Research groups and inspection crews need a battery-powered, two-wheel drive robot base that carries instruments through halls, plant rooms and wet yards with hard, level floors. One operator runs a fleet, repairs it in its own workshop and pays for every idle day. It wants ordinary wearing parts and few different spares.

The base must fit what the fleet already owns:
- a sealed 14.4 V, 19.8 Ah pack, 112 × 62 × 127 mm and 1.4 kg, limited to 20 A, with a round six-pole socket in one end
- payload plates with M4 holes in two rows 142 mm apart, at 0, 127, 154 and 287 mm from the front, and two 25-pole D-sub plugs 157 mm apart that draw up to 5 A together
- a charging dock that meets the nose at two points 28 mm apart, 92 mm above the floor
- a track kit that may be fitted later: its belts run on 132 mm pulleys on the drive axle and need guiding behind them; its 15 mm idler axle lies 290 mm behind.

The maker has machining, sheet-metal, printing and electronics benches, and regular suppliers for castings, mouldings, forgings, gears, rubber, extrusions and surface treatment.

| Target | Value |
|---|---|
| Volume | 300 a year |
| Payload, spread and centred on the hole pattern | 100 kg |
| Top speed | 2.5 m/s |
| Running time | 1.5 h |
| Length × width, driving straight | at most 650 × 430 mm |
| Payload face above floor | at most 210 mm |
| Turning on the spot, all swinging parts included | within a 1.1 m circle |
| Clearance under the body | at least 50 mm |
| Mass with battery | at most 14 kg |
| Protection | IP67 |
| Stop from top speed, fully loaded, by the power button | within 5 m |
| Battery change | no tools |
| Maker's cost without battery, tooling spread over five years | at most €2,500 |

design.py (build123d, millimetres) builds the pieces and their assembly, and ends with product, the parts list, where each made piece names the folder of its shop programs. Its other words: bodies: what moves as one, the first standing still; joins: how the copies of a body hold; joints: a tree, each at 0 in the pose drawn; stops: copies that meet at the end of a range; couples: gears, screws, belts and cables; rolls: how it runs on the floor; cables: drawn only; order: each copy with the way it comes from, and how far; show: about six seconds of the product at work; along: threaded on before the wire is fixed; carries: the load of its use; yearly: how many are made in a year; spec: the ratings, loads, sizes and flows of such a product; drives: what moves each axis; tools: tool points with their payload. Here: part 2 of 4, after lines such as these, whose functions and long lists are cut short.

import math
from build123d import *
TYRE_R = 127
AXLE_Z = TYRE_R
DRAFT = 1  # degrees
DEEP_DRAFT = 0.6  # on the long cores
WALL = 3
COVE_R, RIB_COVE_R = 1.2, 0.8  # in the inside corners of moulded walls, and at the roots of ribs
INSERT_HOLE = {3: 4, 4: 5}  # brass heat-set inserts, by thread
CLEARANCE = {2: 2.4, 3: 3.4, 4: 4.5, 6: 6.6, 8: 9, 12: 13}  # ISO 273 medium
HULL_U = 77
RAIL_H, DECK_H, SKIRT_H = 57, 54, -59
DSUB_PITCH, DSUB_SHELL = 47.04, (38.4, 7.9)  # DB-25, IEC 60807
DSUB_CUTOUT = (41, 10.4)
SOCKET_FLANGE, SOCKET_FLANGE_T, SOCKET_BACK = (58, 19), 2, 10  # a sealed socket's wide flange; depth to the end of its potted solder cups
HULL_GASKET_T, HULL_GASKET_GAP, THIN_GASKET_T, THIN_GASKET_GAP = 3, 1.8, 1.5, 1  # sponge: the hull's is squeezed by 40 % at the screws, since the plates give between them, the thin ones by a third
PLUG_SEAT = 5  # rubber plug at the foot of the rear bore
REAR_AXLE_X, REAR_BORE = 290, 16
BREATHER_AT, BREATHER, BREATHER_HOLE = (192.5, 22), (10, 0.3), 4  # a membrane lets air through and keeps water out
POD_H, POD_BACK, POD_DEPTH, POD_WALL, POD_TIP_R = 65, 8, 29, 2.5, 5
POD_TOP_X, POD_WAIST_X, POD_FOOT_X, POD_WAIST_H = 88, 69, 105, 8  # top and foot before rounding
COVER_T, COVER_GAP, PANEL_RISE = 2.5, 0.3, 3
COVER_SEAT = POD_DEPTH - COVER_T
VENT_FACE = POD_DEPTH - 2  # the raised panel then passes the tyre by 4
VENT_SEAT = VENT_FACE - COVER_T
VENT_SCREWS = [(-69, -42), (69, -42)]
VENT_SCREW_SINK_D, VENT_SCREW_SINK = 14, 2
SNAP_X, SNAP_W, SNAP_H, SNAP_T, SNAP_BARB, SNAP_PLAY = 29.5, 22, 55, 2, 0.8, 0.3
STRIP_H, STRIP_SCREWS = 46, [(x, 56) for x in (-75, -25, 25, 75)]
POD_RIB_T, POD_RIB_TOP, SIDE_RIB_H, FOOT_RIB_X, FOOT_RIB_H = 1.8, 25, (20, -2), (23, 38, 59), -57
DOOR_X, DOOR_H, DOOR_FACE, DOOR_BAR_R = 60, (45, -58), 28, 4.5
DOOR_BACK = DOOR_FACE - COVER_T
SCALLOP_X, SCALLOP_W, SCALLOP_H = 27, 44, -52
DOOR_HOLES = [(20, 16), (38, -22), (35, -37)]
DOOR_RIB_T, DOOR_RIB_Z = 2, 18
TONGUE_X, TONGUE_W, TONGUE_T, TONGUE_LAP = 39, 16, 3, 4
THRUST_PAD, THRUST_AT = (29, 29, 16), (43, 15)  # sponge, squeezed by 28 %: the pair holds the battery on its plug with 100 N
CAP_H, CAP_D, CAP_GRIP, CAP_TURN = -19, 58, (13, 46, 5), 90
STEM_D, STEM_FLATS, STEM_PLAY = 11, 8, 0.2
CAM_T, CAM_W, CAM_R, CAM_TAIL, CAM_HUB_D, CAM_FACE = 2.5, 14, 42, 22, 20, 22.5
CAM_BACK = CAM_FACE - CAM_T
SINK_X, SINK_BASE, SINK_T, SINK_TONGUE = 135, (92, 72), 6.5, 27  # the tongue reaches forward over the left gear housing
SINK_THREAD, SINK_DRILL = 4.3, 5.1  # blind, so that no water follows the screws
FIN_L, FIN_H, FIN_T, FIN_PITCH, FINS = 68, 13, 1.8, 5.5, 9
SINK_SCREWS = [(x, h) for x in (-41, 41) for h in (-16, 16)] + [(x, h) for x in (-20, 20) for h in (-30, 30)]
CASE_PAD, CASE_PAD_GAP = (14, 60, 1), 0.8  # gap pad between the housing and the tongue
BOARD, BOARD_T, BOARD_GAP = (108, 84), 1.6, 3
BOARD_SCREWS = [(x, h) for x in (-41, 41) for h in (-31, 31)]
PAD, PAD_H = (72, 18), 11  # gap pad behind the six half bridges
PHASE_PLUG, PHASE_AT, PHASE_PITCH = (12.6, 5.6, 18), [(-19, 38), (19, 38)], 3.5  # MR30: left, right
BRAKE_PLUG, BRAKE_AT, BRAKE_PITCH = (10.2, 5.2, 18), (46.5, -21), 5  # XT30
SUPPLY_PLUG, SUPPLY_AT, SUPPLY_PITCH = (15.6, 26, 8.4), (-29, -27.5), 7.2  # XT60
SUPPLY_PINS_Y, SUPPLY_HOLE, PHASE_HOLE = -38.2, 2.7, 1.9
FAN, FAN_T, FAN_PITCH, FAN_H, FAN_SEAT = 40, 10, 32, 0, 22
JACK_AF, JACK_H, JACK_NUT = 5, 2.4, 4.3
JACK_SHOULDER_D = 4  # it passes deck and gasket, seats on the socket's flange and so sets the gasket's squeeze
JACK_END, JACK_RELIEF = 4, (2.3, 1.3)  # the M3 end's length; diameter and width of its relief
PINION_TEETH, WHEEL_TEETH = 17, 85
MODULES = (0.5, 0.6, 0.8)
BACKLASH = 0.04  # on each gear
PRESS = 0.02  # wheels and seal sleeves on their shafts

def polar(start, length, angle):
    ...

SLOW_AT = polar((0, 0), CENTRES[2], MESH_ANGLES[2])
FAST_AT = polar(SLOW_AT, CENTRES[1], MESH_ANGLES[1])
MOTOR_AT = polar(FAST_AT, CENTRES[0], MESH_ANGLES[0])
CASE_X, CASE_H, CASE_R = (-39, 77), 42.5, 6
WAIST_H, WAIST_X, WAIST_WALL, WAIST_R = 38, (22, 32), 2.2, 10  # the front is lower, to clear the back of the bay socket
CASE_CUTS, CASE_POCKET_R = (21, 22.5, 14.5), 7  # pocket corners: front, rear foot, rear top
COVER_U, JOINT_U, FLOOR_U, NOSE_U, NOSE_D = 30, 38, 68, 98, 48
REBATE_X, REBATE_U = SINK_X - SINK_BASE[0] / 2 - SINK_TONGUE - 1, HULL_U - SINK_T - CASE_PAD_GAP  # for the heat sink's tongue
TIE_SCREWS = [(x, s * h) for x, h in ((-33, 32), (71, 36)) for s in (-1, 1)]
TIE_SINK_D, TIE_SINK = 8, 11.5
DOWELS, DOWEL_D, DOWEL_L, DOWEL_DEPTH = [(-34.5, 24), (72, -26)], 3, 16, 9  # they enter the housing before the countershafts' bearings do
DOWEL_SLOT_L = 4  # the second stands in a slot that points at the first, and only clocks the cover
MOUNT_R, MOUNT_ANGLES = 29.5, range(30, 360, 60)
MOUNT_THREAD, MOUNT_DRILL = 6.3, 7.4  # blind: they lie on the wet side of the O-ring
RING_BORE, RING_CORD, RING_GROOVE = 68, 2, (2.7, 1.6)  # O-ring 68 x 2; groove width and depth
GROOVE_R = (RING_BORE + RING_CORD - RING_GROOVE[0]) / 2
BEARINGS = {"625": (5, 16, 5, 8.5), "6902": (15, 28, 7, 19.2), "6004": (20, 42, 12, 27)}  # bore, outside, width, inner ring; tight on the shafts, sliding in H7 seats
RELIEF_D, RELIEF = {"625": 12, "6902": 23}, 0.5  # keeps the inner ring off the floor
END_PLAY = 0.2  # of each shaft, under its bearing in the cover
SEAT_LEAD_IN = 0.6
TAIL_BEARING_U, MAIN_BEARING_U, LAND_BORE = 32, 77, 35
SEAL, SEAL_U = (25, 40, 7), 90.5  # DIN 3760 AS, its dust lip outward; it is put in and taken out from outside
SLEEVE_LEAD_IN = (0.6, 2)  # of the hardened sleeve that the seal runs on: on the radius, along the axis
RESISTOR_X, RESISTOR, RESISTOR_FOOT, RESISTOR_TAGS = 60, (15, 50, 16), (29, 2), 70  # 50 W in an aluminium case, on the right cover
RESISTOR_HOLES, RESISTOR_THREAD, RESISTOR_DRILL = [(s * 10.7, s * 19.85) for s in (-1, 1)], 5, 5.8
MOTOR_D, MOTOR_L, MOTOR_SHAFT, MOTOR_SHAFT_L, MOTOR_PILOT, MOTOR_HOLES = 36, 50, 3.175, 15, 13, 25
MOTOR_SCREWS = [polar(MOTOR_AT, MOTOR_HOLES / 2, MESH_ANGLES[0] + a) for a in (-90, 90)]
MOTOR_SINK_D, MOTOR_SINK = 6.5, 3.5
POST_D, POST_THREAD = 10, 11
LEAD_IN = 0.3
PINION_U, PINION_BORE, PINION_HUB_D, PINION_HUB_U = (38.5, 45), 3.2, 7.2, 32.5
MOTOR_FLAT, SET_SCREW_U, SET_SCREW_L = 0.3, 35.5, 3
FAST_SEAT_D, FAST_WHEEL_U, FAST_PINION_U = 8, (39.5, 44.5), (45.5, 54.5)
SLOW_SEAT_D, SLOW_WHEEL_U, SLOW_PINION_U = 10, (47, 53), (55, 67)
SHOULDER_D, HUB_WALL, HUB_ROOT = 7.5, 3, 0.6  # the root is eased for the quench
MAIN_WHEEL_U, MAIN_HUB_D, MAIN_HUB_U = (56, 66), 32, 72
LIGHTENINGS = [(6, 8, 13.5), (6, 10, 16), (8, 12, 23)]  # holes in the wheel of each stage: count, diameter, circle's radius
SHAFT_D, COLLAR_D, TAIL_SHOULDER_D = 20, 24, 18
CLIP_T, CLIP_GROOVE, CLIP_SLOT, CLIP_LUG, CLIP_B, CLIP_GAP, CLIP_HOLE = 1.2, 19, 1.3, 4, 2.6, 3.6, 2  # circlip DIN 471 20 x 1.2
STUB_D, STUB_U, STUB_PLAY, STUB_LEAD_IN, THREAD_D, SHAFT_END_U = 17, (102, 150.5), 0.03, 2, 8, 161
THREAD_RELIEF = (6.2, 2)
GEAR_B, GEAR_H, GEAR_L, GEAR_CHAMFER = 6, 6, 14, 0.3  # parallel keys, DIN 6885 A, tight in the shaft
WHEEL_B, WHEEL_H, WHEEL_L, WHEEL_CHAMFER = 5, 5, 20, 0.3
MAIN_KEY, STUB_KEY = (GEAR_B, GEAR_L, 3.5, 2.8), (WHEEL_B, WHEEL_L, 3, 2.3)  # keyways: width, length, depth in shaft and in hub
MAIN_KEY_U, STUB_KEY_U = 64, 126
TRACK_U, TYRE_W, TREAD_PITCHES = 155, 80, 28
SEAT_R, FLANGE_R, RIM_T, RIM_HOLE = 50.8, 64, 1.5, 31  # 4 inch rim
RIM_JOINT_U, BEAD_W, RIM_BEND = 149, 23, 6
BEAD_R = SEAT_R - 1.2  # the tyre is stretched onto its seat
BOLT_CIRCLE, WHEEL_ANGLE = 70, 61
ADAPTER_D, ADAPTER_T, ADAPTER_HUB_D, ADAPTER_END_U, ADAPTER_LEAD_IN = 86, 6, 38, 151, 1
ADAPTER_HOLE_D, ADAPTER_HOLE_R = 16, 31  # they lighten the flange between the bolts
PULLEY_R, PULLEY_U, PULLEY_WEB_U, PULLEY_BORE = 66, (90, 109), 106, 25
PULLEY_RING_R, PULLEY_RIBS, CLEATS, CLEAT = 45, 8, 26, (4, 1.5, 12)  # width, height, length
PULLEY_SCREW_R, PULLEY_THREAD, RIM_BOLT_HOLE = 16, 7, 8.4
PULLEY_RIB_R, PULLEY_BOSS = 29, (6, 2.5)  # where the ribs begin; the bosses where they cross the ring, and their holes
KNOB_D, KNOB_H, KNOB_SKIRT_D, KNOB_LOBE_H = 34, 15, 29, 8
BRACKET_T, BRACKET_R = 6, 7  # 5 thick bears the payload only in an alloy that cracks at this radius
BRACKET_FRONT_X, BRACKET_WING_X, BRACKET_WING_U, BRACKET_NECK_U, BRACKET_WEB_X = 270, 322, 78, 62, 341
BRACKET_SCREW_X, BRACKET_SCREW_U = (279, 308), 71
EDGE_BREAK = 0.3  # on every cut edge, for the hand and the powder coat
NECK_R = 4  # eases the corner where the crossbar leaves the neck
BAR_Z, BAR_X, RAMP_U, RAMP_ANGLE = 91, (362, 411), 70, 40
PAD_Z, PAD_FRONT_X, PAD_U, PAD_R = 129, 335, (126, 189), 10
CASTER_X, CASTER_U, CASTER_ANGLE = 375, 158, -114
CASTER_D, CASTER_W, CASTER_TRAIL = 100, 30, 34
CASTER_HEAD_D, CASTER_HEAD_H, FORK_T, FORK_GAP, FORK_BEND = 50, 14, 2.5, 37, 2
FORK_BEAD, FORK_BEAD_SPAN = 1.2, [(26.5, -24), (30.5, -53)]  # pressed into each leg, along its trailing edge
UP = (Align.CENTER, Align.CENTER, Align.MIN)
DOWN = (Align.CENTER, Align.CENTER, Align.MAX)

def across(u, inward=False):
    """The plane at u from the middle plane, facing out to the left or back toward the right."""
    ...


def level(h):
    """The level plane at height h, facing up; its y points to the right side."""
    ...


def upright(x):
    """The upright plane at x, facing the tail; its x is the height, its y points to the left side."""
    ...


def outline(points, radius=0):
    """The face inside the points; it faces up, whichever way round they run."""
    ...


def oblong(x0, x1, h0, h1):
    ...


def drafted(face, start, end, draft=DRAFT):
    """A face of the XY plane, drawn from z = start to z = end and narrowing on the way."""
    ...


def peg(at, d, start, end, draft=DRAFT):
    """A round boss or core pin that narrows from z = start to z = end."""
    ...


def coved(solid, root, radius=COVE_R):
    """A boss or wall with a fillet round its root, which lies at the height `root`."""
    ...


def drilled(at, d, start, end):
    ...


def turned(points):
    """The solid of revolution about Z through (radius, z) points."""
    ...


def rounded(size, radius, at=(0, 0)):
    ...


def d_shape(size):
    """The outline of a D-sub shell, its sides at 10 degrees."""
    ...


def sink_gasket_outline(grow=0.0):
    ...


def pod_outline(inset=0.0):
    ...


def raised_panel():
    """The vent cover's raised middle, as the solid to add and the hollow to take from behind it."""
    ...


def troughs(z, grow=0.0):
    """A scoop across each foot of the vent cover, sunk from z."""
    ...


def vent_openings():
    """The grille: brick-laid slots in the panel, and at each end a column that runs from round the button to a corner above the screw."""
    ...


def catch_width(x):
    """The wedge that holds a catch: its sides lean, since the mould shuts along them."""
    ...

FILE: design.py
def make_vent_cover():
    panel, hollow = raised_panel()
    top, seat = VENT_FACE + PANEL_RISE, VENT_SEAT - VENT_SCREW_SINK
    with BuildPart() as cover:
        add(troughs(VENT_SEAT, 0.7))
        extrude(Pos(0, 0, seat) * pod_outline(POD_WALL + COVER_GAP), amount=VENT_SCREW_SINK, mode=Mode.INTERSECT)
        extrude(Pos(0, 0, VENT_SEAT) * pod_outline(POD_WALL + COVER_GAP), amount=COVER_T)
        add(panel)
        add([hollow, *troughs(VENT_FACE)], mode=Mode.SUBTRACT)
        extrude(Pos(0, 0, seat) * vent_openings(), amount=top - seat, dir=(0, 0, 1), mode=Mode.SUBTRACT)
        lean = (VENT_SEAT - POD_BACK) * math.tan(math.radians(DEEP_DRAFT))
        catch, reach = POD_BACK - 0.1, SNAP_H + SNAP_PLAY + SNAP_BARB
        barb = [(SNAP_H, VENT_SEAT), (SNAP_H + lean, catch), (reach, catch), (reach - 0.02, catch - 0.6),
                (SNAP_H - 0.4, POD_BACK - 3.5), (SNAP_H - SNAP_T + 0.5, POD_BACK - 3.5), (SNAP_H - SNAP_T, VENT_SEAT), (SNAP_H - 2 * SNAP_T, VENT_SEAT), (SNAP_H, VENT_FACE)]
        for s in (-1, 1):
            with BuildPart():
                with BuildSketch(Plane.YZ.offset(s * SNAP_X)) as section:
                    add(outline(barb))
                    fillet(section.vertices().sort_by_distance((SNAP_H - SNAP_T, VENT_SEAT))[0], COVE_R)  # the root, where it bends most
                extrude(amount=SNAP_W / 2, both=True)
                add(catch_width(s * SNAP_X), mode=Mode.INTERSECT)
        for p in VENT_SCREWS:
            add(Pos(*p, VENT_FACE - VENT_SCREW_SINK) * ring(VENT_SCREW_SINK_D, VENT_SCREW_SINK_D + 3, VENT_SCREW_SINK))
            add(drilled(p, CLEARANCE[4], VENT_FACE, seat), mode=Mode.SUBTRACT)
        fan_bosses = [(a * FAN_PITCH / 2, FAN_H + b * FAN_PITCH / 2) for a in (-1, 1) for b in (-1, 1)]
        add([coved(peg(p, 6.2, top - COVER_T, FAN_SEAT), top - COVER_T, RIB_COVE_R) for p in fan_bosses])
        add([drilled(p, 2.3, FAN_SEAT, top - 1.2) for p in fan_bosses], mode=Mode.SUBTRACT)
    return cover.part


def make_guide_strip():
    with BuildPart() as strip:
        with BuildSketch(across(COVER_SEAT)):
            add(pod_outline(POD_WALL + COVER_GAP))
            with Locations((0, STRIP_H)):
                Rectangle(2 * POD_FOOT_X, POD_H, align=(Align.CENTER, Align.MIN), mode=Mode.INTERSECT)
        extrude(amount=COVER_T)
        with Locations(*[(*p, POD_DEPTH) for p in STRIP_SCREWS]):
            CounterSinkHole(CLEARANCE[3] / 2, 6.72 / 2, counter_sink_angle=90)
    return strip.part


DOOR_BAR_H = DOOR_H[0] - DOOR_BAR_R


def door_outline():
    """The door below its bar, with two scallops for the fingers."""
    foot, near, far = DOOR_H[1], SCALLOP_X - SCALLOP_W / 2, SCALLOP_X + SCALLOP_W / 2
    with BuildSketch() as sketch:
        with BuildLine():
            Polyline((-far, foot), (-DOOR_X, foot), (-DOOR_X, DOOR_BAR_H), (DOOR_X, DOOR_BAR_H), (DOOR_X, foot), (far, foot))
            Line((-near, foot), (near, foot))
            for s in (-1, 1):
                ThreePointArc((s * near, foot), (s * SCALLOP_X, SCALLOP_H), (s * far, foot))
        make_face()
        fillet([v for v in sketch.vertices() if abs(v.X) < DOOR_X - 1], 15)
        fillet([v for v in sketch.vertices() if abs(v.X) > DOOR_X - 1 and v.Y < 0], 1)
    return sketch.sketch.face()


def door_ribs():
    """A frame round each pad, tied together along the top and round the cap's seat, and a skirt down each side."""
    t, inner = DOOR_RIB_T, THRUST_AT[0] - THRUST_PAD[0] / 2 - 0.5
    foot, top = (THRUST_AT[1] + s * (THRUST_PAD[1] / 2 + 0.5) for s in (-1, 1))
    walls = [oblong(-DOOR_X, DOOR_X, top, top + t)]
    for s in (-1, 1):
        walls += [oblong(s * (inner - t), s * inner, foot - t, top + t), oblong(s * (inner - t), s * DOOR_X, foot - t, foot), oblong(s * (DOOR_X - t), s * DOOR_X, FOOT_RIB_H + COVER_GAP, top + t)]
    with BuildPart() as ribs:
        add(peg((0, CAP_H), CAP_D + 2 * WALL, DOOR_BACK, DOOR_RIB_Z))
        add(peg((0, CAP_H), CAP_D + 2 * (WALL - t), DOOR_RIB_Z, DOOR_BACK), mode=Mode.SUBTRACT)
        extrude(oblong(-DOOR_X, DOOR_X, -POD_H, foot - t / 2), amount=DOOR_FACE, mode=Mode.SUBTRACT)
        add([drafted(face, DOOR_BACK, DOOR_RIB_Z) for face in walls])
    return ribs.part


def bar_hollow():
    return upright(0) * drilled((DOOR_BAR_H, DOOR_BACK), 2 * (DOOR_BAR_R - COVER_T), COVER_T - DOOR_X, DOOR_X - COVER_T)


def make_battery_door():
    cap, seat_back = (0, CAP_H), CAM_FACE + 0.1
    with BuildPart() as door:
        extrude(Pos(0, 0, DOOR_BACK) * door_outline(), amount=COVER_T, dir=(0, 0, 1))
        add(upright(0) * drilled((DOOR_BAR_H, DOOR_BACK), 2 * DOOR_BAR_R, -DOOR_X, DOOR_X))
        split(bisect_by=across(DOOR_BACK))
        add(bar_hollow(), mode=Mode.SUBTRACT)
        add(door_ribs())
        add(peg(cap, CAP_D + 2 * WALL + 0.4, DOOR_BACK, seat_back))
        add([drilled(cap, CAP_D + 1, DOOR_FACE, DOOR_BACK), drilled(cap, STEM_D + 2 * STEM_PLAY, DOOR_BACK, seat_back)], mode=Mode.SUBTRACT)
        add(peg((CAM_R - 6, CAP_H + CAM_W / 2 + 2), 4.2, DOOR_BACK, CAM_BACK))  # stops the open cam
        add([drilled((s * x, h), 5.5, DOOR_FACE, DOOR_BACK) for x, h in DOOR_HOLES for s in (-1, 1)], mode=Mode.SUBTRACT)  # drains
        root, under = THRUST_AT[1] + THRUST_PAD[1] / 2 + DOOR_RIB_T, COVER_SEAT - TONGUE_T
        tip, heel = STRIP_H + TONGUE_LAP, DOOR_H[0] - COVER_T
        tongue = [(heel, under), (tip, under), (tip, COVER_SEAT - 1), (tip - 1.5, COVER_SEAT), (heel, COVER_SEAT)]
        brace = [(root, under), (heel, under), (heel + 1, COVER_SEAT), (DOOR_BAR_H, DOOR_FACE + 0.5), (root, DOOR_BACK)]
        for s in (-1, 1):  # tongues that hook behind the guide strip, each on three braces
            extrude(upright(s * TONGUE_X) * outline(tongue), amount=TONGUE_W / 2, both=True)
            for k in (-1, 0, 1):
                extrude(upright(s * TONGUE_X + k * (TONGUE_W - DOOR_RIB_T) / 2) * outline(brace), amount=DOOR_RIB_T / 2, both=True)
    return door.part


STEM_END = CAM_BACK + 0.1  # the screw clamps the cam on the stem's shoulder


def make_battery_cap():
    with BuildPart() as cap:
        add(drilled((0, 0), CAP_D, DOOR_BACK, DOOR_FACE))
        chamfer(cap.edges().group_by(Axis.Z)[-1], 0.6)
        add(drafted(rounded(CAP_GRIP[:2], 3), DOOR_FACE, DOOR_FACE + CAP_GRIP[2], 4))
        add([drafted(rounded((CAP_GRIP[0] - 4, 15), 1, (0, s * 13.2)), DOOR_BACK, DOOR_BACK + CAP_GRIP[2], 4) for s in (-1, 1)], mode=Mode.SUBTRACT)
        with BuildPart():  # the stem, with two flats for the cam
            add(peg((0, 0), STEM_D, DOOR_BACK, STEM_END))
            with Locations(*[(s * (STEM_FLATS + STEM_D) / 2, 0, CAM_FACE) for s in (-1, 1)]):
                Box(STEM_D, STEM_D, CAM_T, align=DOWN, mode=Mode.SUBTRACT)
        add([drilled((0, 0), INSERT_HOLE[4], STEM_END, STEM_END + 6), peg((0, 0), INSERT_HOLE[4] - 0.1, STEM_END, DOOR_BACK + CAP_GRIP[2] + 0.5)], mode=Mode.SUBTRACT)
    return cap.part


def make_latch_cam():
    with BuildPart() as cam:
        with BuildSketch() as sketch:
            with Locations((0, CAM_TAIL)):
                Rectangle(CAM_W, CAM_TAIL + CAM_R + 1, align=(Align.CENTER, Align.MAX))
            Circle(CAM_R, mode=Mode.INTERSECT)
            Circle(CAM_HUB_D / 2)
            fillet([v for v in sketch.vertices() if abs(abs(v.X) - CAM_W / 2) < 0.01], 1.5)
            with BuildSketch(mode=Mode.SUBTRACT):
                Circle((STEM_D + STEM_PLAY) / 2)
                Rectangle(STEM_FLATS + STEM_PLAY, 2 * STEM_D, mode=Mode.INTERSECT)
        extrude(amount=CAM_T)
    return cam.part


def make_thrust_pad():
    with BuildPart() as pad:
        Box(*THRUST_PAD, align=DOWN)
    return pad.part


def make_bore_plug():
    with BuildPart() as plug:
        Cylinder(REAR_BORE / 2, PLUG_SEAT, align=UP)
        chamfer(plug.edges().group_by(Axis.Z)[0], 0.8)
        add(drilled((0, 0), REAR_BORE - 5, PLUG_SEAT, 2), mode=Mode.SUBTRACT)
    return plug.part


# Caster bracket

def bent_strip(points, radius, thickness):
    """The section of a sheet whose middle line runs through the points, with one inner radius at every bend."""
    with BuildSketch() as sketch:
        with BuildLine():
            FilletPolyline(*points, radius=radius + thickness / 2)
        trace(line_width=thickness)
    return sketch.sketch


RAMP_TOP_U = RAMP_U + (PAD_Z - BAR_Z) / math.tan(math.radians(RAMP_ANGLE))
BRACKET_Z = AXLE_Z + RAIL_H


def wing_outline():
    """The plate that lies on the rails, as far as its neck."""
    half = [(BRACKET_FRONT_X, BRACKET_WING_U), (BRACKET_WING_X, BRACKET_WING_U), (BRACKET_WING_X, BRACKET_NECK_U), (BRACKET_WEB_X - BRACKET_R, BRACKET_NECK_U)]
    with BuildSketch() as sketch:
        add(outline([(x, -y) for x, y in half] + half[::-1]))
        fillet(sketch.vertices().filter_by_position(Axis.X, BRACKET_FRONT_X, BRACKET_WING_X), 3)
    return sketch.sketch.face()


def pad_outline(side):
    """A caster pad, from the foot of its neck outward."""
    points = [(BAR_X[0], PAD_U[0] - 7), (BAR_X[1], PAD_U[0] - 7), (BAR_X[1], PAD_U[1]), (PAD_FRONT_X, PAD_U[1]), (PAD_FRONT_X, PAD_U[0]), (BAR_X[0], PAD_U[0])]
    with BuildSketch() as sketch:
        add(outline([(x, side * y) for x, y in points]))
        fillet([v for v in sketch.vertices() if abs(v.Y) > PAD_U[1] - 1 or v.X < PAD_FRONT_X + 1], PAD_R)
        fillet([v for v in sketch.vertices() if abs(v.X - BAR_X[0]) + abs(abs(v.Y) - PAD_U[0]) < 0.1], 6)
    return sketch.sketch.face()


def neck_fillet(side):
    with BuildSketch() as sketch:
        with Locations((BAR_X[0] - NECK_R / 2, side * (BRACKET_NECK_U + NECK_R / 2))):
            Rectangle(NECK_R, NECK_R)
        with Locations((BAR_X[0] - NECK_R, side * (BRACKET_NECK_U + NECK_R))):
            Circle(NECK_R, mode=Mode.SUBTRACT)
    return sketch.sketch.face()


def cut_edges(part):
    """The edges where a sheet's two faces meet its cut sides."""
    faces = {}
    for face in part.faces():
        for edge in face.edges():
            faces.setdefault(edge, []).append(face)
    return [edge for edge, sides in faces.items() if sides[0].normal_at(edge @ 0.5).get_angle(sides[-1].normal_at(edge @ 0.5)) > 45]


def make_caster_bracket():
    half = BRACKET_T / 2
    top, bar, pad, web = BRACKET_Z + half, BAR_Z + half, PAD_Z + half, BRACKET_WEB_X + half
    neck = PAD_U[0] - 7
    with BuildPart() as bracket:
        extrude(Pos(0, 0, BRACKET_Z) * wing_outline(), amount=BRACKET_T)
        extrude(Plane.XZ * bent_strip([(BRACKET_WEB_X - BRACKET_R - 1, top), (web, top), (web, bar), (BAR_X[0], bar)], BRACKET_R, BRACKET_T), amount=BRACKET_NECK_U, both=True)
        ramps = [(-neck, pad), (-RAMP_TOP_U, pad), (-RAMP_U, bar), (RAMP_U, bar), (RAMP_TOP_U, pad), (neck, pad)]
        extrude(Plane.YZ.offset(BAR_X[0]) * bent_strip(ramps, BRACKET_R, BRACKET_T), amount=BAR_X[1] - BAR_X[0], dir=(1, 0, 0))
        for side in (-1, 1):
            extrude(Pos(0, 0, PAD_Z) * pad_outline(side), amount=BRACKET_T, dir=(0, 0, 1))
            extrude(Pos(0, 0, BAR_Z) * neck_fillet(side), amount=BRACKET_T, dir=(0, 0, 1))
            add(drilled((CASTER_X, side * CASTER_U), CLEARANCE[12], PAD_Z, PAD_Z + BRACKET_T), mode=Mode.SUBTRACT)
            add([drilled((x, side * BRACKET_SCREW_U), CLEARANCE[6], BRACKET_Z, BRACKET_Z + BRACKET_T) for x in BRACKET_SCREW_X], mode=Mode.SUBTRACT)
        chamfer(cut_edges(bracket.part), EDGE_BREAK)
    return bracket.part

# Drive

def case_outline():
    half = [(CASE_X[0], WAIST_H), (WAIST_X[0], WAIST_H), (WAIST_X[1], CASE_H), (CASE_X[1], CASE_H)]
    with BuildSketch() as sketch:
        add(outline([(x, -h) for x, h in half] + half[::-1]))
        fillet([v for v in sketch.vertices() if CASE_X[0] + 1 < v.X < CASE_X[1] - 1], WAIST_R)
        fillet([v for v in sketch.vertices() if not CASE_X[0] + 1 < v.X < CASE_X[1] - 1], CASE_R)
    return sketch.sketch.face()


def case_pocket():
    front, rear, h, waist = CASE_X[0] + WALL, CASE_X[1] - WALL, CASE_H - WALL, WAIST_H - WAIST_WALL
    nose, foot, top = CASE_CUTS
    half = [(front, waist - nose), (front + nose, waist), (WAIST_X[0] + 1, waist), (WAIST_X[1], h)]
    return outline([(x, -y) for x, y in half] + [(rear - foot, -h), (rear, foot - h), (rear, h - top), (rear - top, h)] + half[::-1], CASE_POCKET_R)


def seat(at, d, mouth, floor, lead_in=LEAD_IN):
    """A bore with a lead-in at its mouth."""
    way = math.copysign(lead_in, floor - mouth)
    return turned([(0, mouth), (d / 2 + lead_in, mouth), (d / 2, mouth + way), (d / 2, floor), (0, floor)]).moved(Pos(*at))


def bearing_seat(at, size, mouth, floor):
    return [seat(at, BEARINGS[size][1], mouth, floor, SEAT_LEAD_IN), drilled(at, RELIEF_D[size], mouth, floor + math.copysign(RELIEF, floor - mouth))]


LAND_U = MAIN_BEARING_U + BEARINGS["6004"][2]
COVER_SEATS = {"625": ([FAST_AT, SLOW_AT], JOINT_U - BEARINGS["625"][2] - END_PLAY), "6902": ([(0, 0)], TAIL_BEARING_U - END_PLAY)}  # places, floor
RESISTOR_SCREWS = [(RESISTOR_X + x, h) for x, h in RESISTOR_HOLES]


def dowel_slot(grow=0.0):
    (x0, h0), (x1, h1) = DOWELS
    with BuildSketch() as sketch:
        with Locations(DOWELS[1]):
            SlotOverall(DOWEL_SLOT_L + 2 * grow, DOWEL_D + 2 * grow, rotation=math.degrees(math.atan2(h1 - h0, x1 - x0)))
    return sketch.sketch.face()


def make_gear_housing():
    with BuildPart() as housing:
        extrude(Pos(0, 0, JOINT_U) * case_outline(), amount=HULL_U - JOINT_U, dir=(0, 0, 1))
        add(turned([(0, HULL_U), (NOSE_D / 2, HULL_U), (NOSE_D / 2, NOSE_U - SEAT_LEAD_IN), (NOSE_D / 2 - SEAT_LEAD_IN, NOSE_U), (0, NOSE_U)]))
        extrude(Pos(0, 0, JOINT_U) * case_pocket(), amount=FLOOR_U - JOINT_U, mode=Mode.SUBTRACT)
        with Locations((REBATE_X, 0, REBATE_U)):
            Box(CASE_X[1] - REBATE_X, 2 * CASE_H, HULL_U - REBATE_U, align=(Align.MIN, Align.CENTER, Align.MIN), mode=Mode.SUBTRACT)
        add(seat((0, 0), BEARINGS["6004"][1], FLOOR_U, LAND_U, SEAT_LEAD_IN), mode=Mode.SUBTRACT)  # 6004, H7
        add(seat((0, 0), SEAL[1], NOSE_U, SEAL_U, SEAT_LEAD_IN), mode=Mode.SUBTRACT)  # DIN 3760, H8
        add(drilled((0, 0), LAND_BORE, LAND_U, SEAL_U), mode=Mode.SUBTRACT)
        for at in (FAST_AT, SLOW_AT):
            add(bearing_seat(at, "625", FLOOR_U, FLOOR_U + BEARINGS["625"][2]), mode=Mode.SUBTRACT)
        with BuildSketch(across(HULL_U)):
            Circle(GROOVE_R + RING_GROOVE[0])
            Circle(GROOVE_R, mode=Mode.SUBTRACT)
        extrude(amount=-RING_GROOVE[1], mode=Mode.SUBTRACT)
        add([drilled(polar((0, 0), MOUNT_R, a), d, HULL_U, HULL_U - depth) for a in MOUNT_ANGLES for d, depth in ((4, MOUNT_THREAD), (3.3, MOUNT_DRILL))], mode=Mode.SUBTRACT)  # M4
        with Locations(*[(*p, HULL_U) for p in TIE_SCREWS]):
            CounterBoreHole(CLEARANCE[4] / 2, TIE_SINK_D / 2, TIE_SINK)
        add([drilled(p, DOWEL_D - 0.2, JOINT_U, JOINT_U + DOWEL_DEPTH + 0.6) for p in DOWELS], mode=Mode.SUBTRACT)
        add(seat(DOWELS[0], DOWEL_D, JOINT_U, JOINT_U + DOWEL_DEPTH, SEAT_LEAD_IN), mode=Mode.SUBTRACT)
        extrude(Pos(0, 0, JOINT_U) * dowel_slot(), amount=DOWEL_DEPTH, mode=Mode.SUBTRACT)
        add(drafted(dowel_slot(SEAT_LEAD_IN), JOINT_U, JOINT_U + SEAT_LEAD_IN, 45), mode=Mode.SUBTRACT)
    return housing.part


def make_gear_cover():
    with BuildPart() as cover:
        extrude(Pos(0, 0, COVER_U) * case_outline(), amount=JOINT_U - COVER_U, dir=(0, 0, 1))
        for size, (places, floor) in COVER_SEATS.items():
            add([hole for at in places for hole in bearing_seat(at, size, JOINT_U, floor)], mode=Mode.SUBTRACT)
        add(seat(MOTOR_AT, MOTOR_PILOT, COVER_U, JOINT_U), mode=Mode.SUBTRACT)
        with Locations(*[(*p, JOINT_U) for p in MOTOR_SCREWS]):
            CounterBoreHole(CLEARANCE[3] / 2, MOTOR_SINK_D / 2, MOTOR_SINK)
        add([drilled(p, CLEARANCE[4], COVER_U, JOINT_U) for p in TIE_SCREWS], mode=Mode.SUBTRACT)
        add([seat(p, DOWEL_D, JOINT_U, COVER_U) for p in DOWELS], mode=Mode.SUBTRACT)
        add([drilled(p, d, COVER_U, COVER_U + depth) for p in RESISTOR_SCREWS for d, depth in ((3, RESISTOR_THREAD), (2.5, RESISTOR_DRILL))], mode=Mode.SUBTRACT)  # M3
    return cover.part


def make_tie_post():
    with BuildPart() as post:
        Cylinder(POST_D / 2, 2 * COVER_U)
        chamfer(post.edges().filter_by(GeomType.CIRCLE), LEAD_IN)
        for s in (-1, 1):
            add(drilled((0, 0), 4, s * COVER_U, s * (COVER_U - POST_THREAD)), mode=Mode.SUBTRACT)  # M4
            add(drilled((0, 0), 3.3, s * COVER_U, s * (COVER_U - POST_THREAD - 3)), mode=Mode.SUBTRACT)
    return post.part


def gear_outline(module, teeth):
    """Involute teeth at 20 degrees, the first on +X."""
    pitch = module * teeth / 2
    base, tip, root = pitch * math.cos(math.radians(20)), pitch + module, pitch - 1.25 * module
    involute = lambda r: math.degrees(math.tan(a := math.acos(min(base / r, 1))) - a)
    half = lambda r: math.degrees((math.pi * module / 2 - BACKLASH) / (2 * pitch)) + involute(pitch) - involute(r)
    start = max(base, root)
    edges = []
    for k in range(teeth):
        middle = 360 * k / teeth
        point = lambda r, s, turn=0: polar((0, 0), r, middle + turn + s * half(r))
        for s in (-1, 1):
            edges.append(Edge.make_three_point_arc(point(start, s), point(pitch, s), point(tip, s)))
            if start > root:
                edges.append(Edge.make_line(point(root, s), point(start, s)))
        edges.append(Edge.make_three_point_arc(point(tip, -1), point(tip, 0), point(tip, 1)))
        edges.append(Edge.make_three_point_arc(point(root, 1), point(root, 0, 180 / teeth), point(root, -1, 360 / teeth)))
    face = Face(Wire(edges))
    return face if face.normal_at().Z > 0 else -face


def toothed(stage, teeth, span):
    return Solid.extrude(Pos(0, 0, span[0]) * gear_outline(MODULES[stage], teeth), (0, 0, span[1] - span[0]))


def make_motor_pinion():
    with BuildPart() as pinion:
        add(toothed(0, PINION_TEETH, PINION_U))
        add(drilled((0, 0), PINION_HUB_D, PINION_HUB_U, PINION_U[0]))
        add(seat((0, 0), PINION_BORE, PINION_HUB_U, PINION_U[1]), mode=Mode.SUBTRACT)
        add(upright(0) * drilled((0, SET_SCREW_U), 3, 0, PINION_HUB_D), mode=Mode.SUBTRACT)  # M3
    return pinion.part


def countershaft_steps(seat_d, seat_u, pinion_u):
    """(diameter, from, to) along a countershaft, without its pinion."""
    journal, _, width, _ = BEARINGS["625"]
    steps = [(journal, JOINT_U - width, JOINT_U), (SHOULDER_D, JOINT_U, seat_u), (seat_d + PRESS, seat_u, pinion_u[0])]
    return steps, [(SHOULDER_D, pinion_u[1], FLOOR_U), (journal, FLOOR_U, FLOOR_U + width)]


def countershaft(stage, seat_d, seat_u, pinion_u):
    inboard, outboard = countershaft_steps(seat_d, seat_u, pinion_u)
    with BuildPart() as shaft:
        add([drilled((0, 0), *step) for step in inboard + outboard])
        add(toothed(stage, PINION_TEETH, pinion_u))
        ends = shaft.edges().filter_by(GeomType.CIRCLE).group_by(Axis.Z)
        chamfer(ends[0] + ends[-1], LEAD_IN)
    return shaft.part


def make_fast_shaft():
    return countershaft(1, FAST_SEAT_D, FAST_WHEEL_U[0], FAST_PINION_U)


def make_slow_shaft():
    return countershaft(2, SLOW_SEAT_D, SLOW_WHEEL_U[0], SLOW_PINION_U)


def hub_profile(d, end, root):
    """(diameter, u) of a gear's hub, from its end to the wheel's face."""
    return [(d, end), (d, root + HUB_ROOT), (d + 2 * HUB_ROOT, root)]


def lightening_places(stage):
    count, _, radius = LIGHTENINGS[stage]
    return [polar((0, 0), radius, 360 * (k + 0.5) / count) for k in range(count)]


def lightening_holes(stage, span):
    return [drilled(p, LIGHTENINGS[stage][1], *span) for p in lightening_places(stage)]


def pressed_wheel(stage, bore, span, hub_end):
    with BuildPart() as wheel:
        add(toothed(stage, WHEEL_TEETH, span))
        add(turned([(0, hub_end), *[(d / 2, u) for d, u in hub_profile(bore + 2 * HUB_WALL, hub_end, span[1])], (0, span[1])]))
        add([seat((0, 0), bore, hub_end, span[0]), *lightening_holes(stage, span)], mode=Mode.SUBTRACT)
    return wheel.part


def make_fast_wheel():
    return pressed_wheel(0, FAST_SEAT_D, FAST_WHEEL_U, FAST_PINION_U[0])


def make_slow_wheel():
    return pressed_wheel(1, SLOW_SEAT_D, SLOW_WHEEL_U, SLOW_PINION_U[0])


def make_output_wheel():
    width, _, _, depth = MAIN_KEY
    back, front = MAIN_WHEEL_U
    with BuildPart() as wheel:
        add(toothed(2, WHEEL_TEETH, MAIN_WHEEL_U))
        add(turned([(0, MAIN_HUB_U), *[(d / 2, u) for d, u in hub_profile(MAIN_HUB_D, MAIN_HUB_U, front)], (0, front)]))
        add([seat((0, 0), SHAFT_D, MAIN_HUB_U, back), *lightening_holes(2, MAIN_WHEEL_U)], mode=Mode.SUBTRACT)
        with Locations((0, 0, back)):
            Box(SHAFT_D / 2 + depth, width, MAIN_HUB_U - back, align=(Align.MIN, Align.CENTER, Align.MIN), mode=Mode.SUBTRACT)
    return wheel.part


CLIP_U = MAIN_WHEEL_U[0] - CLIP_SLOT
SLEEVE_U = (LAND_U, PULLEY_WEB_U - WALL)


def shaft_profiles():
    """(diameter, u) along the output shaft, from each end to the collar.

    Tail: 6902 journal, its shoulder and the gear's seat. Wheel end: M8, the wheel's stub, and the seat of the sleeve and the 6004.
    """
    journal, _, width, _ = BEARINGS["6902"]
    c, shoulder, stub, (root, end) = 0.5, TAIL_BEARING_U + width, STUB_D - STUB_PLAY, STUB_U
    tail = [(journal - 2 * c, TAIL_BEARING_U), (journal, TAIL_BEARING_U + c), (journal, shoulder), (TAIL_SHOULDER_D, shoulder), (TAIL_SHOULDER_D, shoulder + 9),
            (SHAFT_D, shoulder + 12), (SHAFT_D, MAIN_HUB_U), (COLLAR_D, MAIN_HUB_U)]
    wheel_end = [(THREAD_D - 2, SHAFT_END_U), (THREAD_D, SHAFT_END_U - 1), (THREAD_D, end), (stub - 2 * STUB_LEAD_IN, end), (stub, end - STUB_LEAD_IN), (stub, root),
                 (SHAFT_D, root - 4), (SHAFT_D, MAIN_BEARING_U), (COLLAR_D, MAIN_BEARING_U)]
    return tail, wheel_end


KEYWAYS = [Plane((d / 2 - size[2], 0, u), x_dir=(0, 0, 1), z_dir=(1, 0, 0)) for size, d, u in ((MAIN_KEY, SHAFT_D, MAIN_KEY_U), (STUB_KEY, STUB_D, STUB_KEY_U))]


def make_gear_key():
    with BuildPart() as key:
        with BuildSketch():
            SlotOverall(GEAR_L, GEAR_B)
        extrude(amount=GEAR_H)
        chamfer(key.faces().sort_by(Axis.Z)[0].edges() + key.faces().sort_by(Axis.Z)[-1].edges(), GEAR_CHAMFER)
    return key.part


def make_wheel_key():
    with BuildPart() as key:
        with BuildSketch():
            SlotOverall(WHEEL_L, WHEEL_B)
        extrude(amount=WHEEL_H)
        chamfer(key.faces().sort_by(Axis.Z)[0].edges() + key.faces().sort_by(Axis.Z)[-1].edges(), WHEEL_CHAMFER)
    return key.part


def make_output_shaft():
    tail, wheel_end = shaft_profiles()
    with BuildPart() as shaft:
        add(turned([(0, TAIL_BEARING_U), *[(d / 2, u) for d, u in tail + wheel_end[::-1]], (0, SHAFT_END_U)]))
        add(Pos(0, 0, CLIP_U) * ring(CLIP_GROOVE, COLLAR_D, CLIP_SLOT), mode=Mode.SUBTRACT)
        add(Pos(0, 0, STUB_U[1]) * ring(THREAD_RELIEF[0], STUB_D, THREAD_RELIEF[1]), mode=Mode.SUBTRACT)
        for floor, (width, length, depth, _) in zip(KEYWAYS, (MAIN_KEY, STUB_KEY)):
            with BuildSketch(floor):
                SlotOverall(length, width)
            extrude(amount=depth, mode=Mode.SUBTRACT)
    return shaft.part


def make_seal_sleeve():
    (start, end), (drop, length), bore, r = SLEEVE_U, SLEEVE_LEAD_IN, (SHAFT_D - PRESS) / 2, SEAL[0] / 2
    with BuildPart() as sleeve:
        add(turned([(bore + LEAD_IN, start), (r, start), (r, end - length), (r - drop, end), (bore, end), (bore, start + LEAD_IN)]))
    return sleeve.part


def make_gear_clip():
    inner, hole_x = CLIP_GROOVE / 2, (CLIP_GAP + CLIP_LUG) / 2
    with BuildPart() as clip:
        with BuildSketch() as flat:
            with Locations((0, 0.2 * CLIP_B)):
                Circle(inner + 0.8 * CLIP_B)  # off centre: the ring thins toward its lugs
            with Locations((-hole_x, -0.6 * inner), (hole_x, -0.6 * inner)):
                Rectangle(CLIP_LUG, inner + CLIP_LUG, align=(Align.CENTER, Align.MAX))
            Circle(inner + CLIP_LUG, mode=Mode.INTERSECT)
            Circle(inner, mode=Mode.SUBTRACT)
            Rectangle(CLIP_GAP, inner + 2 * CLIP_LUG, align=(Align.CENTER, Align.MAX), mode=Mode.SUBTRACT)
            fillet(flat.vertices(), 0.15 * CLIP_B)
            with Locations(*[(s * hole_x, -math.sqrt((inner + CLIP_LUG - CLIP_HOLE) ** 2 - hole_x ** 2)) for s in (-1, 1)]):
                Circle(CLIP_HOLE / 2, mode=Mode.SUBTRACT)
        extrude(amount=CLIP_T)
    return clip.part


def make_brake_resistor():
    (wide, long, high), (span, foot) = RESISTOR, RESISTOR_FOOT
    with BuildPart() as resistor:
        Box(wide, long, high, align=DOWN)
        chamfer(resistor.edges().filter_by(Axis.Y).group_by(Axis.Z)[0], 3)
        for x, y in RESISTOR_HOLES:
            with Locations((math.copysign(span / 4, x), y, 0)):
                Box(span / 2, long - 2 * abs(y), foot, align=DOWN)
            add(drilled((x, y), CLEARANCE[3], 0, -foot), mode=Mode.SUBTRACT)
        add(level(0) * drilled((0, high / 2), 2.5, -RESISTOR_TAGS / 2, RESISTOR_TAGS / 2))  # solder tags
    return resistor.part


def make_motor_can():
    with BuildPart() as can:
        Cylinder(MOTOR_D / 2, MOTOR_L, align=DOWN)
        chamfer(can.edges().filter_by(GeomType.CIRCLE), 1)
        add([turned([(MOTOR_D / 2 - 1, -z), (MOTOR_D / 2, -z), (MOTOR_D / 2, -z - 1.5), (MOTOR_D / 2 - 1, -z - 1.5)]) for z in range(10, 38, 4)], mode=Mode.SUBTRACT)
        Cylinder(MOTOR_PILOT / 2 - 0.02, 2, align=UP)
        add(drilled((0, 0), MOTOR_SHAFT + 0.1, 2, 2 - MOTOR_L), mode=Mode.SUBTRACT)
        add(drilled((0, 0), 15, -7.5, 7.5 - MOTOR_L), mode=Mode.SUBTRACT)
        add([drilled((0, s * MOTOR_HOLES / 2), 3, 0, -5) for s in (-1, 1)], mode=Mode.SUBTRACT)  # M3
    return can.part


def make_motor_rotor():
    with BuildPart() as rotor:
        add(drilled((0, 0), MOTOR_SHAFT, MOTOR_SHAFT_L, 2.5 - MOTOR_L))
        add(drilled((0, 0), 14, -8, 8 - MOTOR_L))
        with Locations((MOTOR_SHAFT / 2 - MOTOR_FLAT, 0, MOTOR_SHAFT_L)):
            Box(1, MOTOR_SHAFT, MOTOR_SHAFT_L - 2.5, align=(Align.MIN, Align.CENTER, Align.MAX), mode=Mode.SUBTRACT)
    return rotor.part


def ring(bore, outside, width):
    with BuildPart() as piece:
        Cylinder(outside / 2, width, align=UP)
        Cylinder(bore / 2, width, align=UP, mode=Mode.SUBTRACT)
    return piece.part


def bearing_rings(size):
    bore, outside, width, inner = BEARINGS[size]
    return ring(bore, inner, width), ring(inner + 0.2, outside, width)


def make_shaft_seal():
    r, h, w = SEAL[0] / 2, (SEAL[1] - SEAL[0]) / 2, SEAL[2]
    case = [(0.93, 0), (1, 0.1), (1, 0.9), (0.93, 1), (0.76, 1), (0.72, 0.95), (0.72, 0.28)]
    lip = [(0.3, 0.28), (0.25, 0.42), (0.3, 0.56), (0.36, 0.8), (0.3, 0.95), (0.23, 0.95), (0, 0.72), (0.205, 0.28), (0.22, 0.19), (0, 0.1), (0, 0.04), (0.22, 0)]
    with BuildPart() as seal:
        add(turned([(r + a * h, b * w) for a, b in case] + [(r + a * w, b * w) for a, b in lip]))
    return seal.part


def o_ring(bore, cord):
    with BuildPart() as seal:
        Torus((bore + cord) / 2, cord / 2)
    return seal.part


# Wheels

def rim_line(joint, way):
    """(radius, u) of a rim half's tyre side, from its web over the seat to the flange's edge."""
    bead = TRACK_U + way * BEAD_W
    return [(SEAT_R, joint), (SEAT_R, bead), (FLANGE_R - 3, bead + way * 1.5), (FLANGE_R, bead + way * 3.5)]


def rim_half(way):
    web = RIM_JOINT_U + way * RIM_T / 2
    line = [(r - RIM_T / 2, u + way * RIM_T / 2) for r, u in rim_line(RIM_JOINT_U, way)]
    crown = [(RIM_HOLE / 2, web + 2.5), (20, web + 2.5), (24, web)] if way > 0 else [(RIM_HOLE / 2, web)]
    with BuildPart() as rim:
        with BuildSketch(Plane.XZ):
            with BuildLine():
                FilletPolyline(*crown, *line, radius=[4] * (len(crown) - 1) + [RIM_BEND, RIM_BEND, 4])
            trace(line_width=RIM_T)
        revolve(axis=Axis.Z)
        with PolarLocations(BOLT_CIRCLE / 2, 4):
            Cylinder(CLEARANCE[8] / 2, 4 * TRACK_U, mode=Mode.SUBTRACT)
        if way > 0:
            with Locations((0, 0, web + RIM_T / 2 + 2.2)):
                with PolarLocations(BOLT_CIRCLE / 2 + 1, 2, 45):
                    Sphere(3.2, mode=Mode.SUBTRACT)  # dimples
    return rim.part


def make_outer_rim():
    return rim_half(1)


def make_inner_rim():
    return rim_half(-1)


def tyre_section(crown, shoulder):
    """A foam-filled tyre's section in (radius, width), with the crown's radius and the point (radius, half width) where it turns into the shoulder."""
    half, bead = TYRE_W / 2 - 1, [(r, u - TRACK_U) for r, u in rim_line(TRACK_U, 1)[1:]]
    with BuildSketch(Plane.XZ) as section:
        with BuildLine():
            ThreePointArc((shoulder[0], -shoulder[1]), (crown, 0), shoulder)
            for s in (-1, 1):
                ThreePointArc((shoulder[0], s * shoulder[1]), (shoulder[0] - 8, s * (shoulder[1] + 9)), (97, s * half))
                ThreePointArc((97, s * half), (80, s * (half - 2.5)), (bead[2][0] + 0.6, s * (bead[2][1] - 0.4)))
                Polyline((bead[2][0] + 0.6, s * (bead[2][1] - 0.4)), (bead[1][0], s * bead[1][1]), (SEAT_R + 3, s * (BEAD_W + 0.4)), (BEAD_R, s * (BEAD_W - 3)))
            Line((BEAD_R, 3 - BEAD_W), (BEAD_R, BEAD_W - 3))
        make_face()
    return section.sketch.face()


def make_tyre():
    pitch = 360 / TREAD_PITCHES
    carcass = Solid.revolve(tyre_section(TYRE_R - 3, (119.5, 25)), 360, Axis.Z)
    with BuildSketch(Plane.XZ) as skin:  # the tread's top
        with BuildLine():
            Line((TYRE_R, -7.5), (TYRE_R, 7.5))
            for s in (-1, 1):
                ThreePointArc((TYRE_R, s * 7.5), (124.5, s * 20), (119.5, s * 33))
            Polyline((119.5, 33), (110.5, 38.5), (108, 30), (108, -30), (110.5, -38.5), (119.5, -33))
        make_face()
    band = Solid.revolve(skin.sketch.face().rotate(Axis.Z, -pitch), 2 * pitch, Axis.Z)
    middle = [(-11, 5), (-1.5, 6.5), (11, 5), (11, 1), (1.5, 1), (1.5, -1), (11, -1), (11, -5), (1.5, -6.5), (-11, -5), (-11, -1), (-1.5, -1), (-1.5, 1), (-11, 1)]
    zigzag = [(10.5, 23), (7, 26.5), (3.5, 23.5), (0, 26.5), (-3.5, 23.5), (-7, 26.5), (-10.5, 23)]
    flank = [(-11, 9.5), (0, 8.5), (11, 9.5), (11, 13), (1.5, 13), (1.5, 15), (11, 15), *zigzag, (-11, 15), (-1.5, 15), (-1.5, 13), (-11, 13)]
    shoulder = [(-10, 42), (-10, 31), (-4, 28), (-1, 29.5), (2, 27.5), (10, 31), (10, 42)]
    ribs = [[(109, 39), (103.5, 39.8), (103, 36), (108, 34)], [(102, 39.9), (93, 40), (93, 37), (102, 36)]]
    block = lambda points, s: (band & Solid.extrude(Plane.YZ.offset(100) * outline([(a, s * w) for a, w in points]), (30, 0, 0))).solid()
    blocks = [block(middle, 1).rotate(Axis.Z, 0.45 * pitch)]
    for s in (-1, 1):
        lugs = [Solid.revolve((Plane.XZ * outline([(r, s * w) for r, w in rib])).rotate(Axis.Z, -0.4 * pitch), 0.8 * pitch, Axis.Z) for rib in ribs]
        blocks += [block(flank, s).rotate(Axis.Z, 0.1 * pitch), *[b.rotate(Axis.Z, pitch / 2) for b in (block(shoulder, s), *lugs)]]
    with BuildPart() as tyre:
        add(carcass)
        add([b.transformed(rotate=(0, 0, k * pitch)) for k in range(TREAD_PITCHES) for b in blocks], clean=False)
    return tyre.part


def adapter_profile():
    """(diameter, u) round the outside of the wheel adapter: pulley pilot, hub, flange, rim pilot."""
    face, start, c = RIM_JOINT_U - RIM_T, PULLEY_WEB_U - WALL, 0.5
    back, pilot, spigot = face - ADAPTER_T, RIM_HOLE - 0.2, PULLEY_BORE - 0.2
    return [(spigot - 2 * c, start), (spigot, start + c), (spigot, PULLEY_WEB_U), (ADAPTER_HUB_D, PULLEY_WEB_U), (ADAPTER_HUB_D, back - 2), (ADAPTER_HUB_D + 4, back),
            (ADAPTER_D - 2 * c, back), (ADAPTER_D, back + c), (ADAPTER_D, face - c), (ADAPTER_D - 2 * c, face), (pilot, face), (pilot, ADAPTER_END_U - c), (pilot - 2 * c, ADAPTER_END_U)]


def make_wheel_adapter():
    profile = adapter_profile()
    start = profile[0][1]
    with BuildPart() as adapter:
        add(turned([(0, start), *[(d / 2, u) for d, u in profile], (0, ADAPTER_END_U)]))
        add(seat((0, 0), STUB_D, start, ADAPTER_END_U, ADAPTER_LEAD_IN), mode=Mode.SUBTRACT)
        with PolarLocations(BOLT_CIRCLE / 2, 4):
            Cylinder(RIM_BOLT_HOLE / 2, 4 * TRACK_U, mode=Mode.SUBTRACT)
        with PolarLocations(ADAPTER_HOLE_R, 4, 45):
            Cylinder(ADAPTER_HOLE_D / 2, 4 * TRACK_U, mode=Mode.SUBTRACT)
        for k in range(4):
            at = polar((0, 0), PULLEY_SCREW_R, 45 + 90 * k)
            add([drilled(at, 3, PULLEY_WEB_U, PULLEY_WEB_U + PULLEY_THREAD), drilled(at, 2.5, PULLEY_WEB_U, PULLEY_WEB_U + PULLEY_THREAD + 2)], mode=Mode.SUBTRACT)  # M3
        Box(STUB_D / 2 + STUB_KEY[3], STUB_KEY[0], ADAPTER_END_U, align=(Align.MIN, Align.CENTER, Align.MIN), mode=Mode.SUBTRACT)
    return adapter.part


def make_track_pulley():
    inner, outer = PULLEY_U
    web = PULLEY_WEB_U - WALL
    lean = lambda length: length * math.tan(math.radians(DRAFT))
    with BuildPart() as pulley:
        with BuildSketch(Plane.XZ) as section:
            add(outline([(PULLEY_BORE / 2, web), (PULLEY_RING_R - 1.2, web), (PULLEY_RING_R - 1, inner + 5), (PULLEY_RING_R + 1, inner + 5), (PULLEY_RING_R + 1.2, web),
                         (PULLEY_R - WALL - lean(web - inner), web), (PULLEY_R - WALL, inner), (PULLEY_R - lean(outer - inner), inner), (PULLEY_R, outer),
                         (PULLEY_R - WALL, outer), (PULLEY_R - WALL, PULLEY_WEB_U), (PULLEY_BORE / 2, PULLEY_WEB_U)]))
            fillet([v for v in section.vertices() if v.X > PULLEY_BORE and web - 1 < v.Y < PULLEY_WEB_U + 1], COVE_R)
        revolve(axis=Axis.Z)
        rib = drafted(outline([(PULLEY_RIB_R, -1.2), (PULLEY_R - 2, -1.2), (PULLEY_R - 2, 1.2), (PULLEY_RIB_R, 1.2)]), web, inner + 2)
        rib = coved(rib, web, RIB_COVE_R)
        add([rib.rotate(Axis.Z, 360 * k / PULLEY_RIBS) for k in range(PULLEY_RIBS)])
        crossings = [polar((0, 0), PULLEY_RING_R, 360 * k / PULLEY_RIBS) for k in range(PULLEY_RIBS)]
        add([coved(peg(p, PULLEY_BOSS[0], web, inner + 1.5), web, RIB_COVE_R) for p in crossings])
        add([peg(p, PULLEY_BOSS[1], inner + 1.5, web) for p in crossings], mode=Mode.SUBTRACT)
        cleat = drafted(outline([(PULLEY_R + a * CLEAT[1], b * CLEAT[0] / 2) for a, b in ((-1, -1), (1, -1), (1, 1), (-1, 1))]), outer, outer - CLEAT[2])
        add([cleat.rotate(Axis.Z, 360 * k / CLEATS) for k in range(CLEATS)])
        add([drilled(polar((0, 0), PULLEY_SCREW_R, 45 + 90 * k), CLEARANCE[3], web, PULLEY_WEB_U) for k in range(4)], mode=Mode.SUBTRACT)
    return pulley.part


def make_wheel_knob():
    neck = KNOB_H - KNOB_LOBE_H
    with BuildPart() as knob:
        with BuildSketch(Plane.XY.offset(neck)) as lobes:
            Circle(KNOB_D / 2 - 6)
            with PolarLocations(KNOB_D / 2 - 7, 3, 24):
                Circle(7)
            fillet(lobes.vertices(), 5)
        extrude(amount=KNOB_LOBE_H)
        fillet(knob.edges().group_by(Axis.Z)[-1], 1.5)
        add(turned([(0, 0), (KNOB_SKIRT_D / 2, 0), (KNOB_SKIRT_D / 2, 3), (KNOB_D / 2 - 7, neck), (0, neck)]))
        Cylinder(THREAD_D / 2, KNOB_H - 1.5, align=UP, mode=Mode.SUBTRACT)
    return knob.part


# Casters, about the top of the swivel; the wheel trails toward +X

CASTER_AXLE = (CASTER_TRAIL, 0, CASTER_D / 2 - PAD_Z)
FORK_TOP = -CASTER_HEAD_H - 0.3


def make_caster_head():
    r, under = CASTER_HEAD_D / 2, FORK_TOP - FORK_T - 0.3
    with BuildPart() as head:
        add(turned([(6, 0), (r - 6, 0), (r - 4, -1), (r - 3, -6), (r, -8), (r, -CASTER_HEAD_H), (10, -CASTER_HEAD_H), (10, under), (15, under), (15, under - 2),
                    (0, under - 2), (0, under), (6, under)]))
    return head.part


def make_caster_fork():
    half, low = FORK_GAP / 2, CASTER_AXLE[2]
    tail = CASTER_TRAIL + 12
    with BuildSketch() as plan:  # the skirt wraps round the front of the swivel
        Circle(CASTER_HEAD_D / 2)
        Rectangle(tail, FORK_GAP + 2 * FORK_T, align=(Align.MIN, Align.CENTER))
        fillet(plan.vertices().filter_by_position(Axis.X, 1, tail - 1), 20)
    with BuildPart() as fork:
        extrude(Pos(0, 0, FORK_TOP) * plan.sketch, amount=low - 12 - FORK_TOP)
        fillet(fork.edges().group_by(Axis.Z)[-1].sort_by(Axis.X)[:-1], FORK_BEND + FORK_T)
        with BuildPart(mode=Mode.SUBTRACT) as hollow:
            with BuildSketch(Plane.XY.offset(FORK_TOP - FORK_T)):
                add(plan.sketch)
                offset(amount=-FORK_T)
                with Locations((tail, 0)):
                    Rectangle(20, FORK_GAP)
            extrude(amount=low)
            fillet(hollow.edges().group_by(Axis.Z)[-1].sort_by(Axis.X)[:-1], FORK_BEND)
        with BuildSketch(Plane.XZ) as side:
            add(outline([(-30, 0), (-30, FORK_TOP - 10), (-17, FORK_TOP - 16), (CASTER_TRAIL - 5, low - 11), (CASTER_TRAIL + 11, low - 11), (CASTER_TRAIL - 2, FORK_TOP - 6), (CASTER_TRAIL - 6, 0)]))
            fillet(side.vertices().group_by(Axis.Y)[0], 7)
        extrude(amount=CASTER_HEAD_D, both=True, mode=Mode.INTERSECT)
        for s in (-1, 1):
            with BuildSketch(Plane.XZ.offset(s * (half + FORK_T))):
                SlotCenterPoint([sum(v) / 2 for v in zip(*FORK_BEAD_SPAN)], FORK_BEAD_SPAN[0], 4 * FORK_BEAD)
            extrude(amount=s * FORK_BEAD, taper=45)
        Cylinder(10.1, 4 * CASTER_HEAD_H, mode=Mode.SUBTRACT)
        with Locations(Location(CASTER_AXLE, (90, 0, 0))):
            Cylinder(4.1, CASTER_HEAD_D, mode=Mode.SUBTRACT)
    return fork.part


def make_caster_wheel():
    r, w = CASTER_D / 2, CASTER_W / 2
    with BuildPart() as wheel:
        with BuildSketch(Plane.XZ):
            with BuildLine():
                for s in (-1, 1):
                    Polyline((6.1, 0), (6.1, s * (FORK_GAP / 2 - 0.3)), (12, s * (FORK_GAP / 2 - 0.3)), (15, s * w), (17, s * w), (20, s * (w - 5)), (31, s * (w - 5)),
                             (34, s * w), (36, s * w), (36.5, s * (w - 0.6)), (37, s * w), (r - 4, s * w))  # the seam between the hub and its tread
                    ThreePointArc((r - 4, s * w), (r - 1.8, s * (w - 1)), (r - 0.8, s * (w - 3.5)))
                ThreePointArc((r - 0.8, 3.5 - w), (r, 0), (r - 0.8, w - 3.5))
            make_face()
        revolve(axis=Axis.Z)
    return wheel.part

# Electrics

def sink_section():
    """(height, u) round the heat sink's extruded section."""
    half = SINK_BASE[1] / 2
    points = [(half, HULL_U), (half, HULL_U - SINK_T), (-half, HULL_U - SINK_T), (-half, HULL_U)]
    for k in range(FINS):
        h = (k - (FINS - 1) / 2) * FIN_PITCH
        points += [(h - FIN_T / 2, HULL_U), (h - FIN_T / 2, HULL_U + FIN_H), (h + FIN_T / 2, HULL_U + FIN_H), (h + FIN_T / 2, HULL_U)]
    return points


def make_heat_sink():
    with BuildPart() as sink:
        extrude(Plane.YZ.offset(SINK_BASE[0] / 2) * outline(sink_section()), amount=-SINK_BASE[0] - SINK_TONGUE)
        with Locations(*[(s * FIN_L, 0, HULL_U) for s in (-1, 1)]):
            Box(FIN_L, SINK_BASE[1], FIN_H, align=UP, mode=Mode.SUBTRACT)
        add([drilled(p, d, HULL_U, HULL_U - depth) for p in SINK_SCREWS for d, depth in ((3, SINK_THREAD), (2.5, SINK_DRILL))], mode=Mode.SUBTRACT)  # M3
        add([drilled(p, 3, HULL_U - SINK_T, HULL_U) for p in BOARD_SCREWS], mode=Mode.SUBTRACT)  # M3; the gasket covers their outer ends
    return sink.part


def make_sink_gasket():
    with BuildPart() as gasket:
        with BuildSketch():
            add(sink_gasket_outline())
            with Locations(*SINK_SCREWS):
                Circle(CLEARANCE[3] / 2, mode=Mode.SUBTRACT)
        extrude(amount=THIN_GASKET_T)
    return gasket.part


def make_gap_pad():
    with BuildPart() as pad:
        Box(*PAD, BOARD_GAP + 0.5, align=UP)
    return pad.part


def make_case_pad():
    with BuildPart() as pad:
        Box(*CASE_PAD, align=UP)
    return pad.part


def make_breather():
    with BuildPart() as membrane:
        Cylinder(BREATHER[0] / 2, BREATHER[1], align=DOWN)
    return membrane.part


def bare_board(size, holes):
    with BuildPart() as board:
        with BuildSketch():
            Rectangle(*size)
            for d, places in holes.items():
                with Locations(*places):
                    Circle(d / 2, mode=Mode.SUBTRACT)
        extrude(amount=BOARD_T)
    return board.part


def make_power_board():
    return bare_board(BOARD, {3.2: BOARD_SCREWS, PHASE_HOLE: [(x + k * PHASE_PITCH, y) for x, y in PHASE_AT for k in (-1, 0, 1)]
                              + [(BRAKE_AT[0] + s * BRAKE_PITCH / 2, BRAKE_AT[1]) for s in (-1, 1)],
                              SUPPLY_HOLE: [(SUPPLY_AT[0] + s * SUPPLY_PITCH / 2, SUPPLY_PINS_Y) for s in (-1, 1)]})


def make_connector(size):
    """A board socket with its plug in it; two cut corners key the pair."""
    with BuildPart() as pair:
        Box(*size, align=UP)
        chamfer(pair.edges().filter_by(Axis.Z).group_by(Axis.Y)[0], 1)
    return pair.part


JACKS = [(s * DSUB_PITCH / 2, 0) for s in (-1, 1)]
SOCKET_H = DECK_H - WALL - THIN_GASKET_GAP - 0.3  # top of the socket's flange; the deck's draft lowers the ceiling there


def make_bay_socket():
    with BuildPart() as socket:
        extrude(rounded(SOCKET_FLANGE, 2), amount=-SOCKET_FLANGE_T)
        extrude(d_shape(DSUB_SHELL), amount=6.2)
        extrude(d_shape(DSUB_CUTOUT), amount=-5.5)
        extrude(d_shape(DSUB_SHELL), amount=-SOCKET_BACK)
        add([drilled(p, 5, 0, -JACK_NUT - 1) for p in JACKS])
        add([drilled(p, 3, 0, -JACK_NUT) for p in JACKS], mode=Mode.SUBTRACT)  # M3, closed at the foot
        contacts = [((k - (n - 1) / 2) * 2.77, y) for n, y in ((13, 1.42), (12, -1.42)) for k in range(n)]
        add([drilled(p, 1.2, 6.2, 2) for p in contacts], mode=Mode.SUBTRACT)
    return socket.part


def make_socket_gasket():
    with BuildPart() as gasket:
        with BuildSketch():
            RectangleRounded(*SOCKET_FLANGE, 2)
            add(d_shape((DSUB_SHELL[0] + 0.4, DSUB_SHELL[1] + 0.4)), mode=Mode.SUBTRACT)
            with Locations(*JACKS):
                Circle(JACK_SHOULDER_D / 2 + 0.1, mode=Mode.SUBTRACT)
        extrude(amount=THIN_GASKET_T)
    return gasket.part


JACK_SEAT = SOCKET_H - DECK_H


def jack_profile():
    """(diameter, z) along the jack screw, from its tip to its head: M3 end and shoulder."""
    tip, c = JACK_SEAT - JACK_END, 0.4
    return [(3 - 2 * c, tip), (3, tip + c), (3, JACK_SEAT), (JACK_SHOULDER_D, JACK_SEAT), (JACK_SHOULDER_D, 0)]
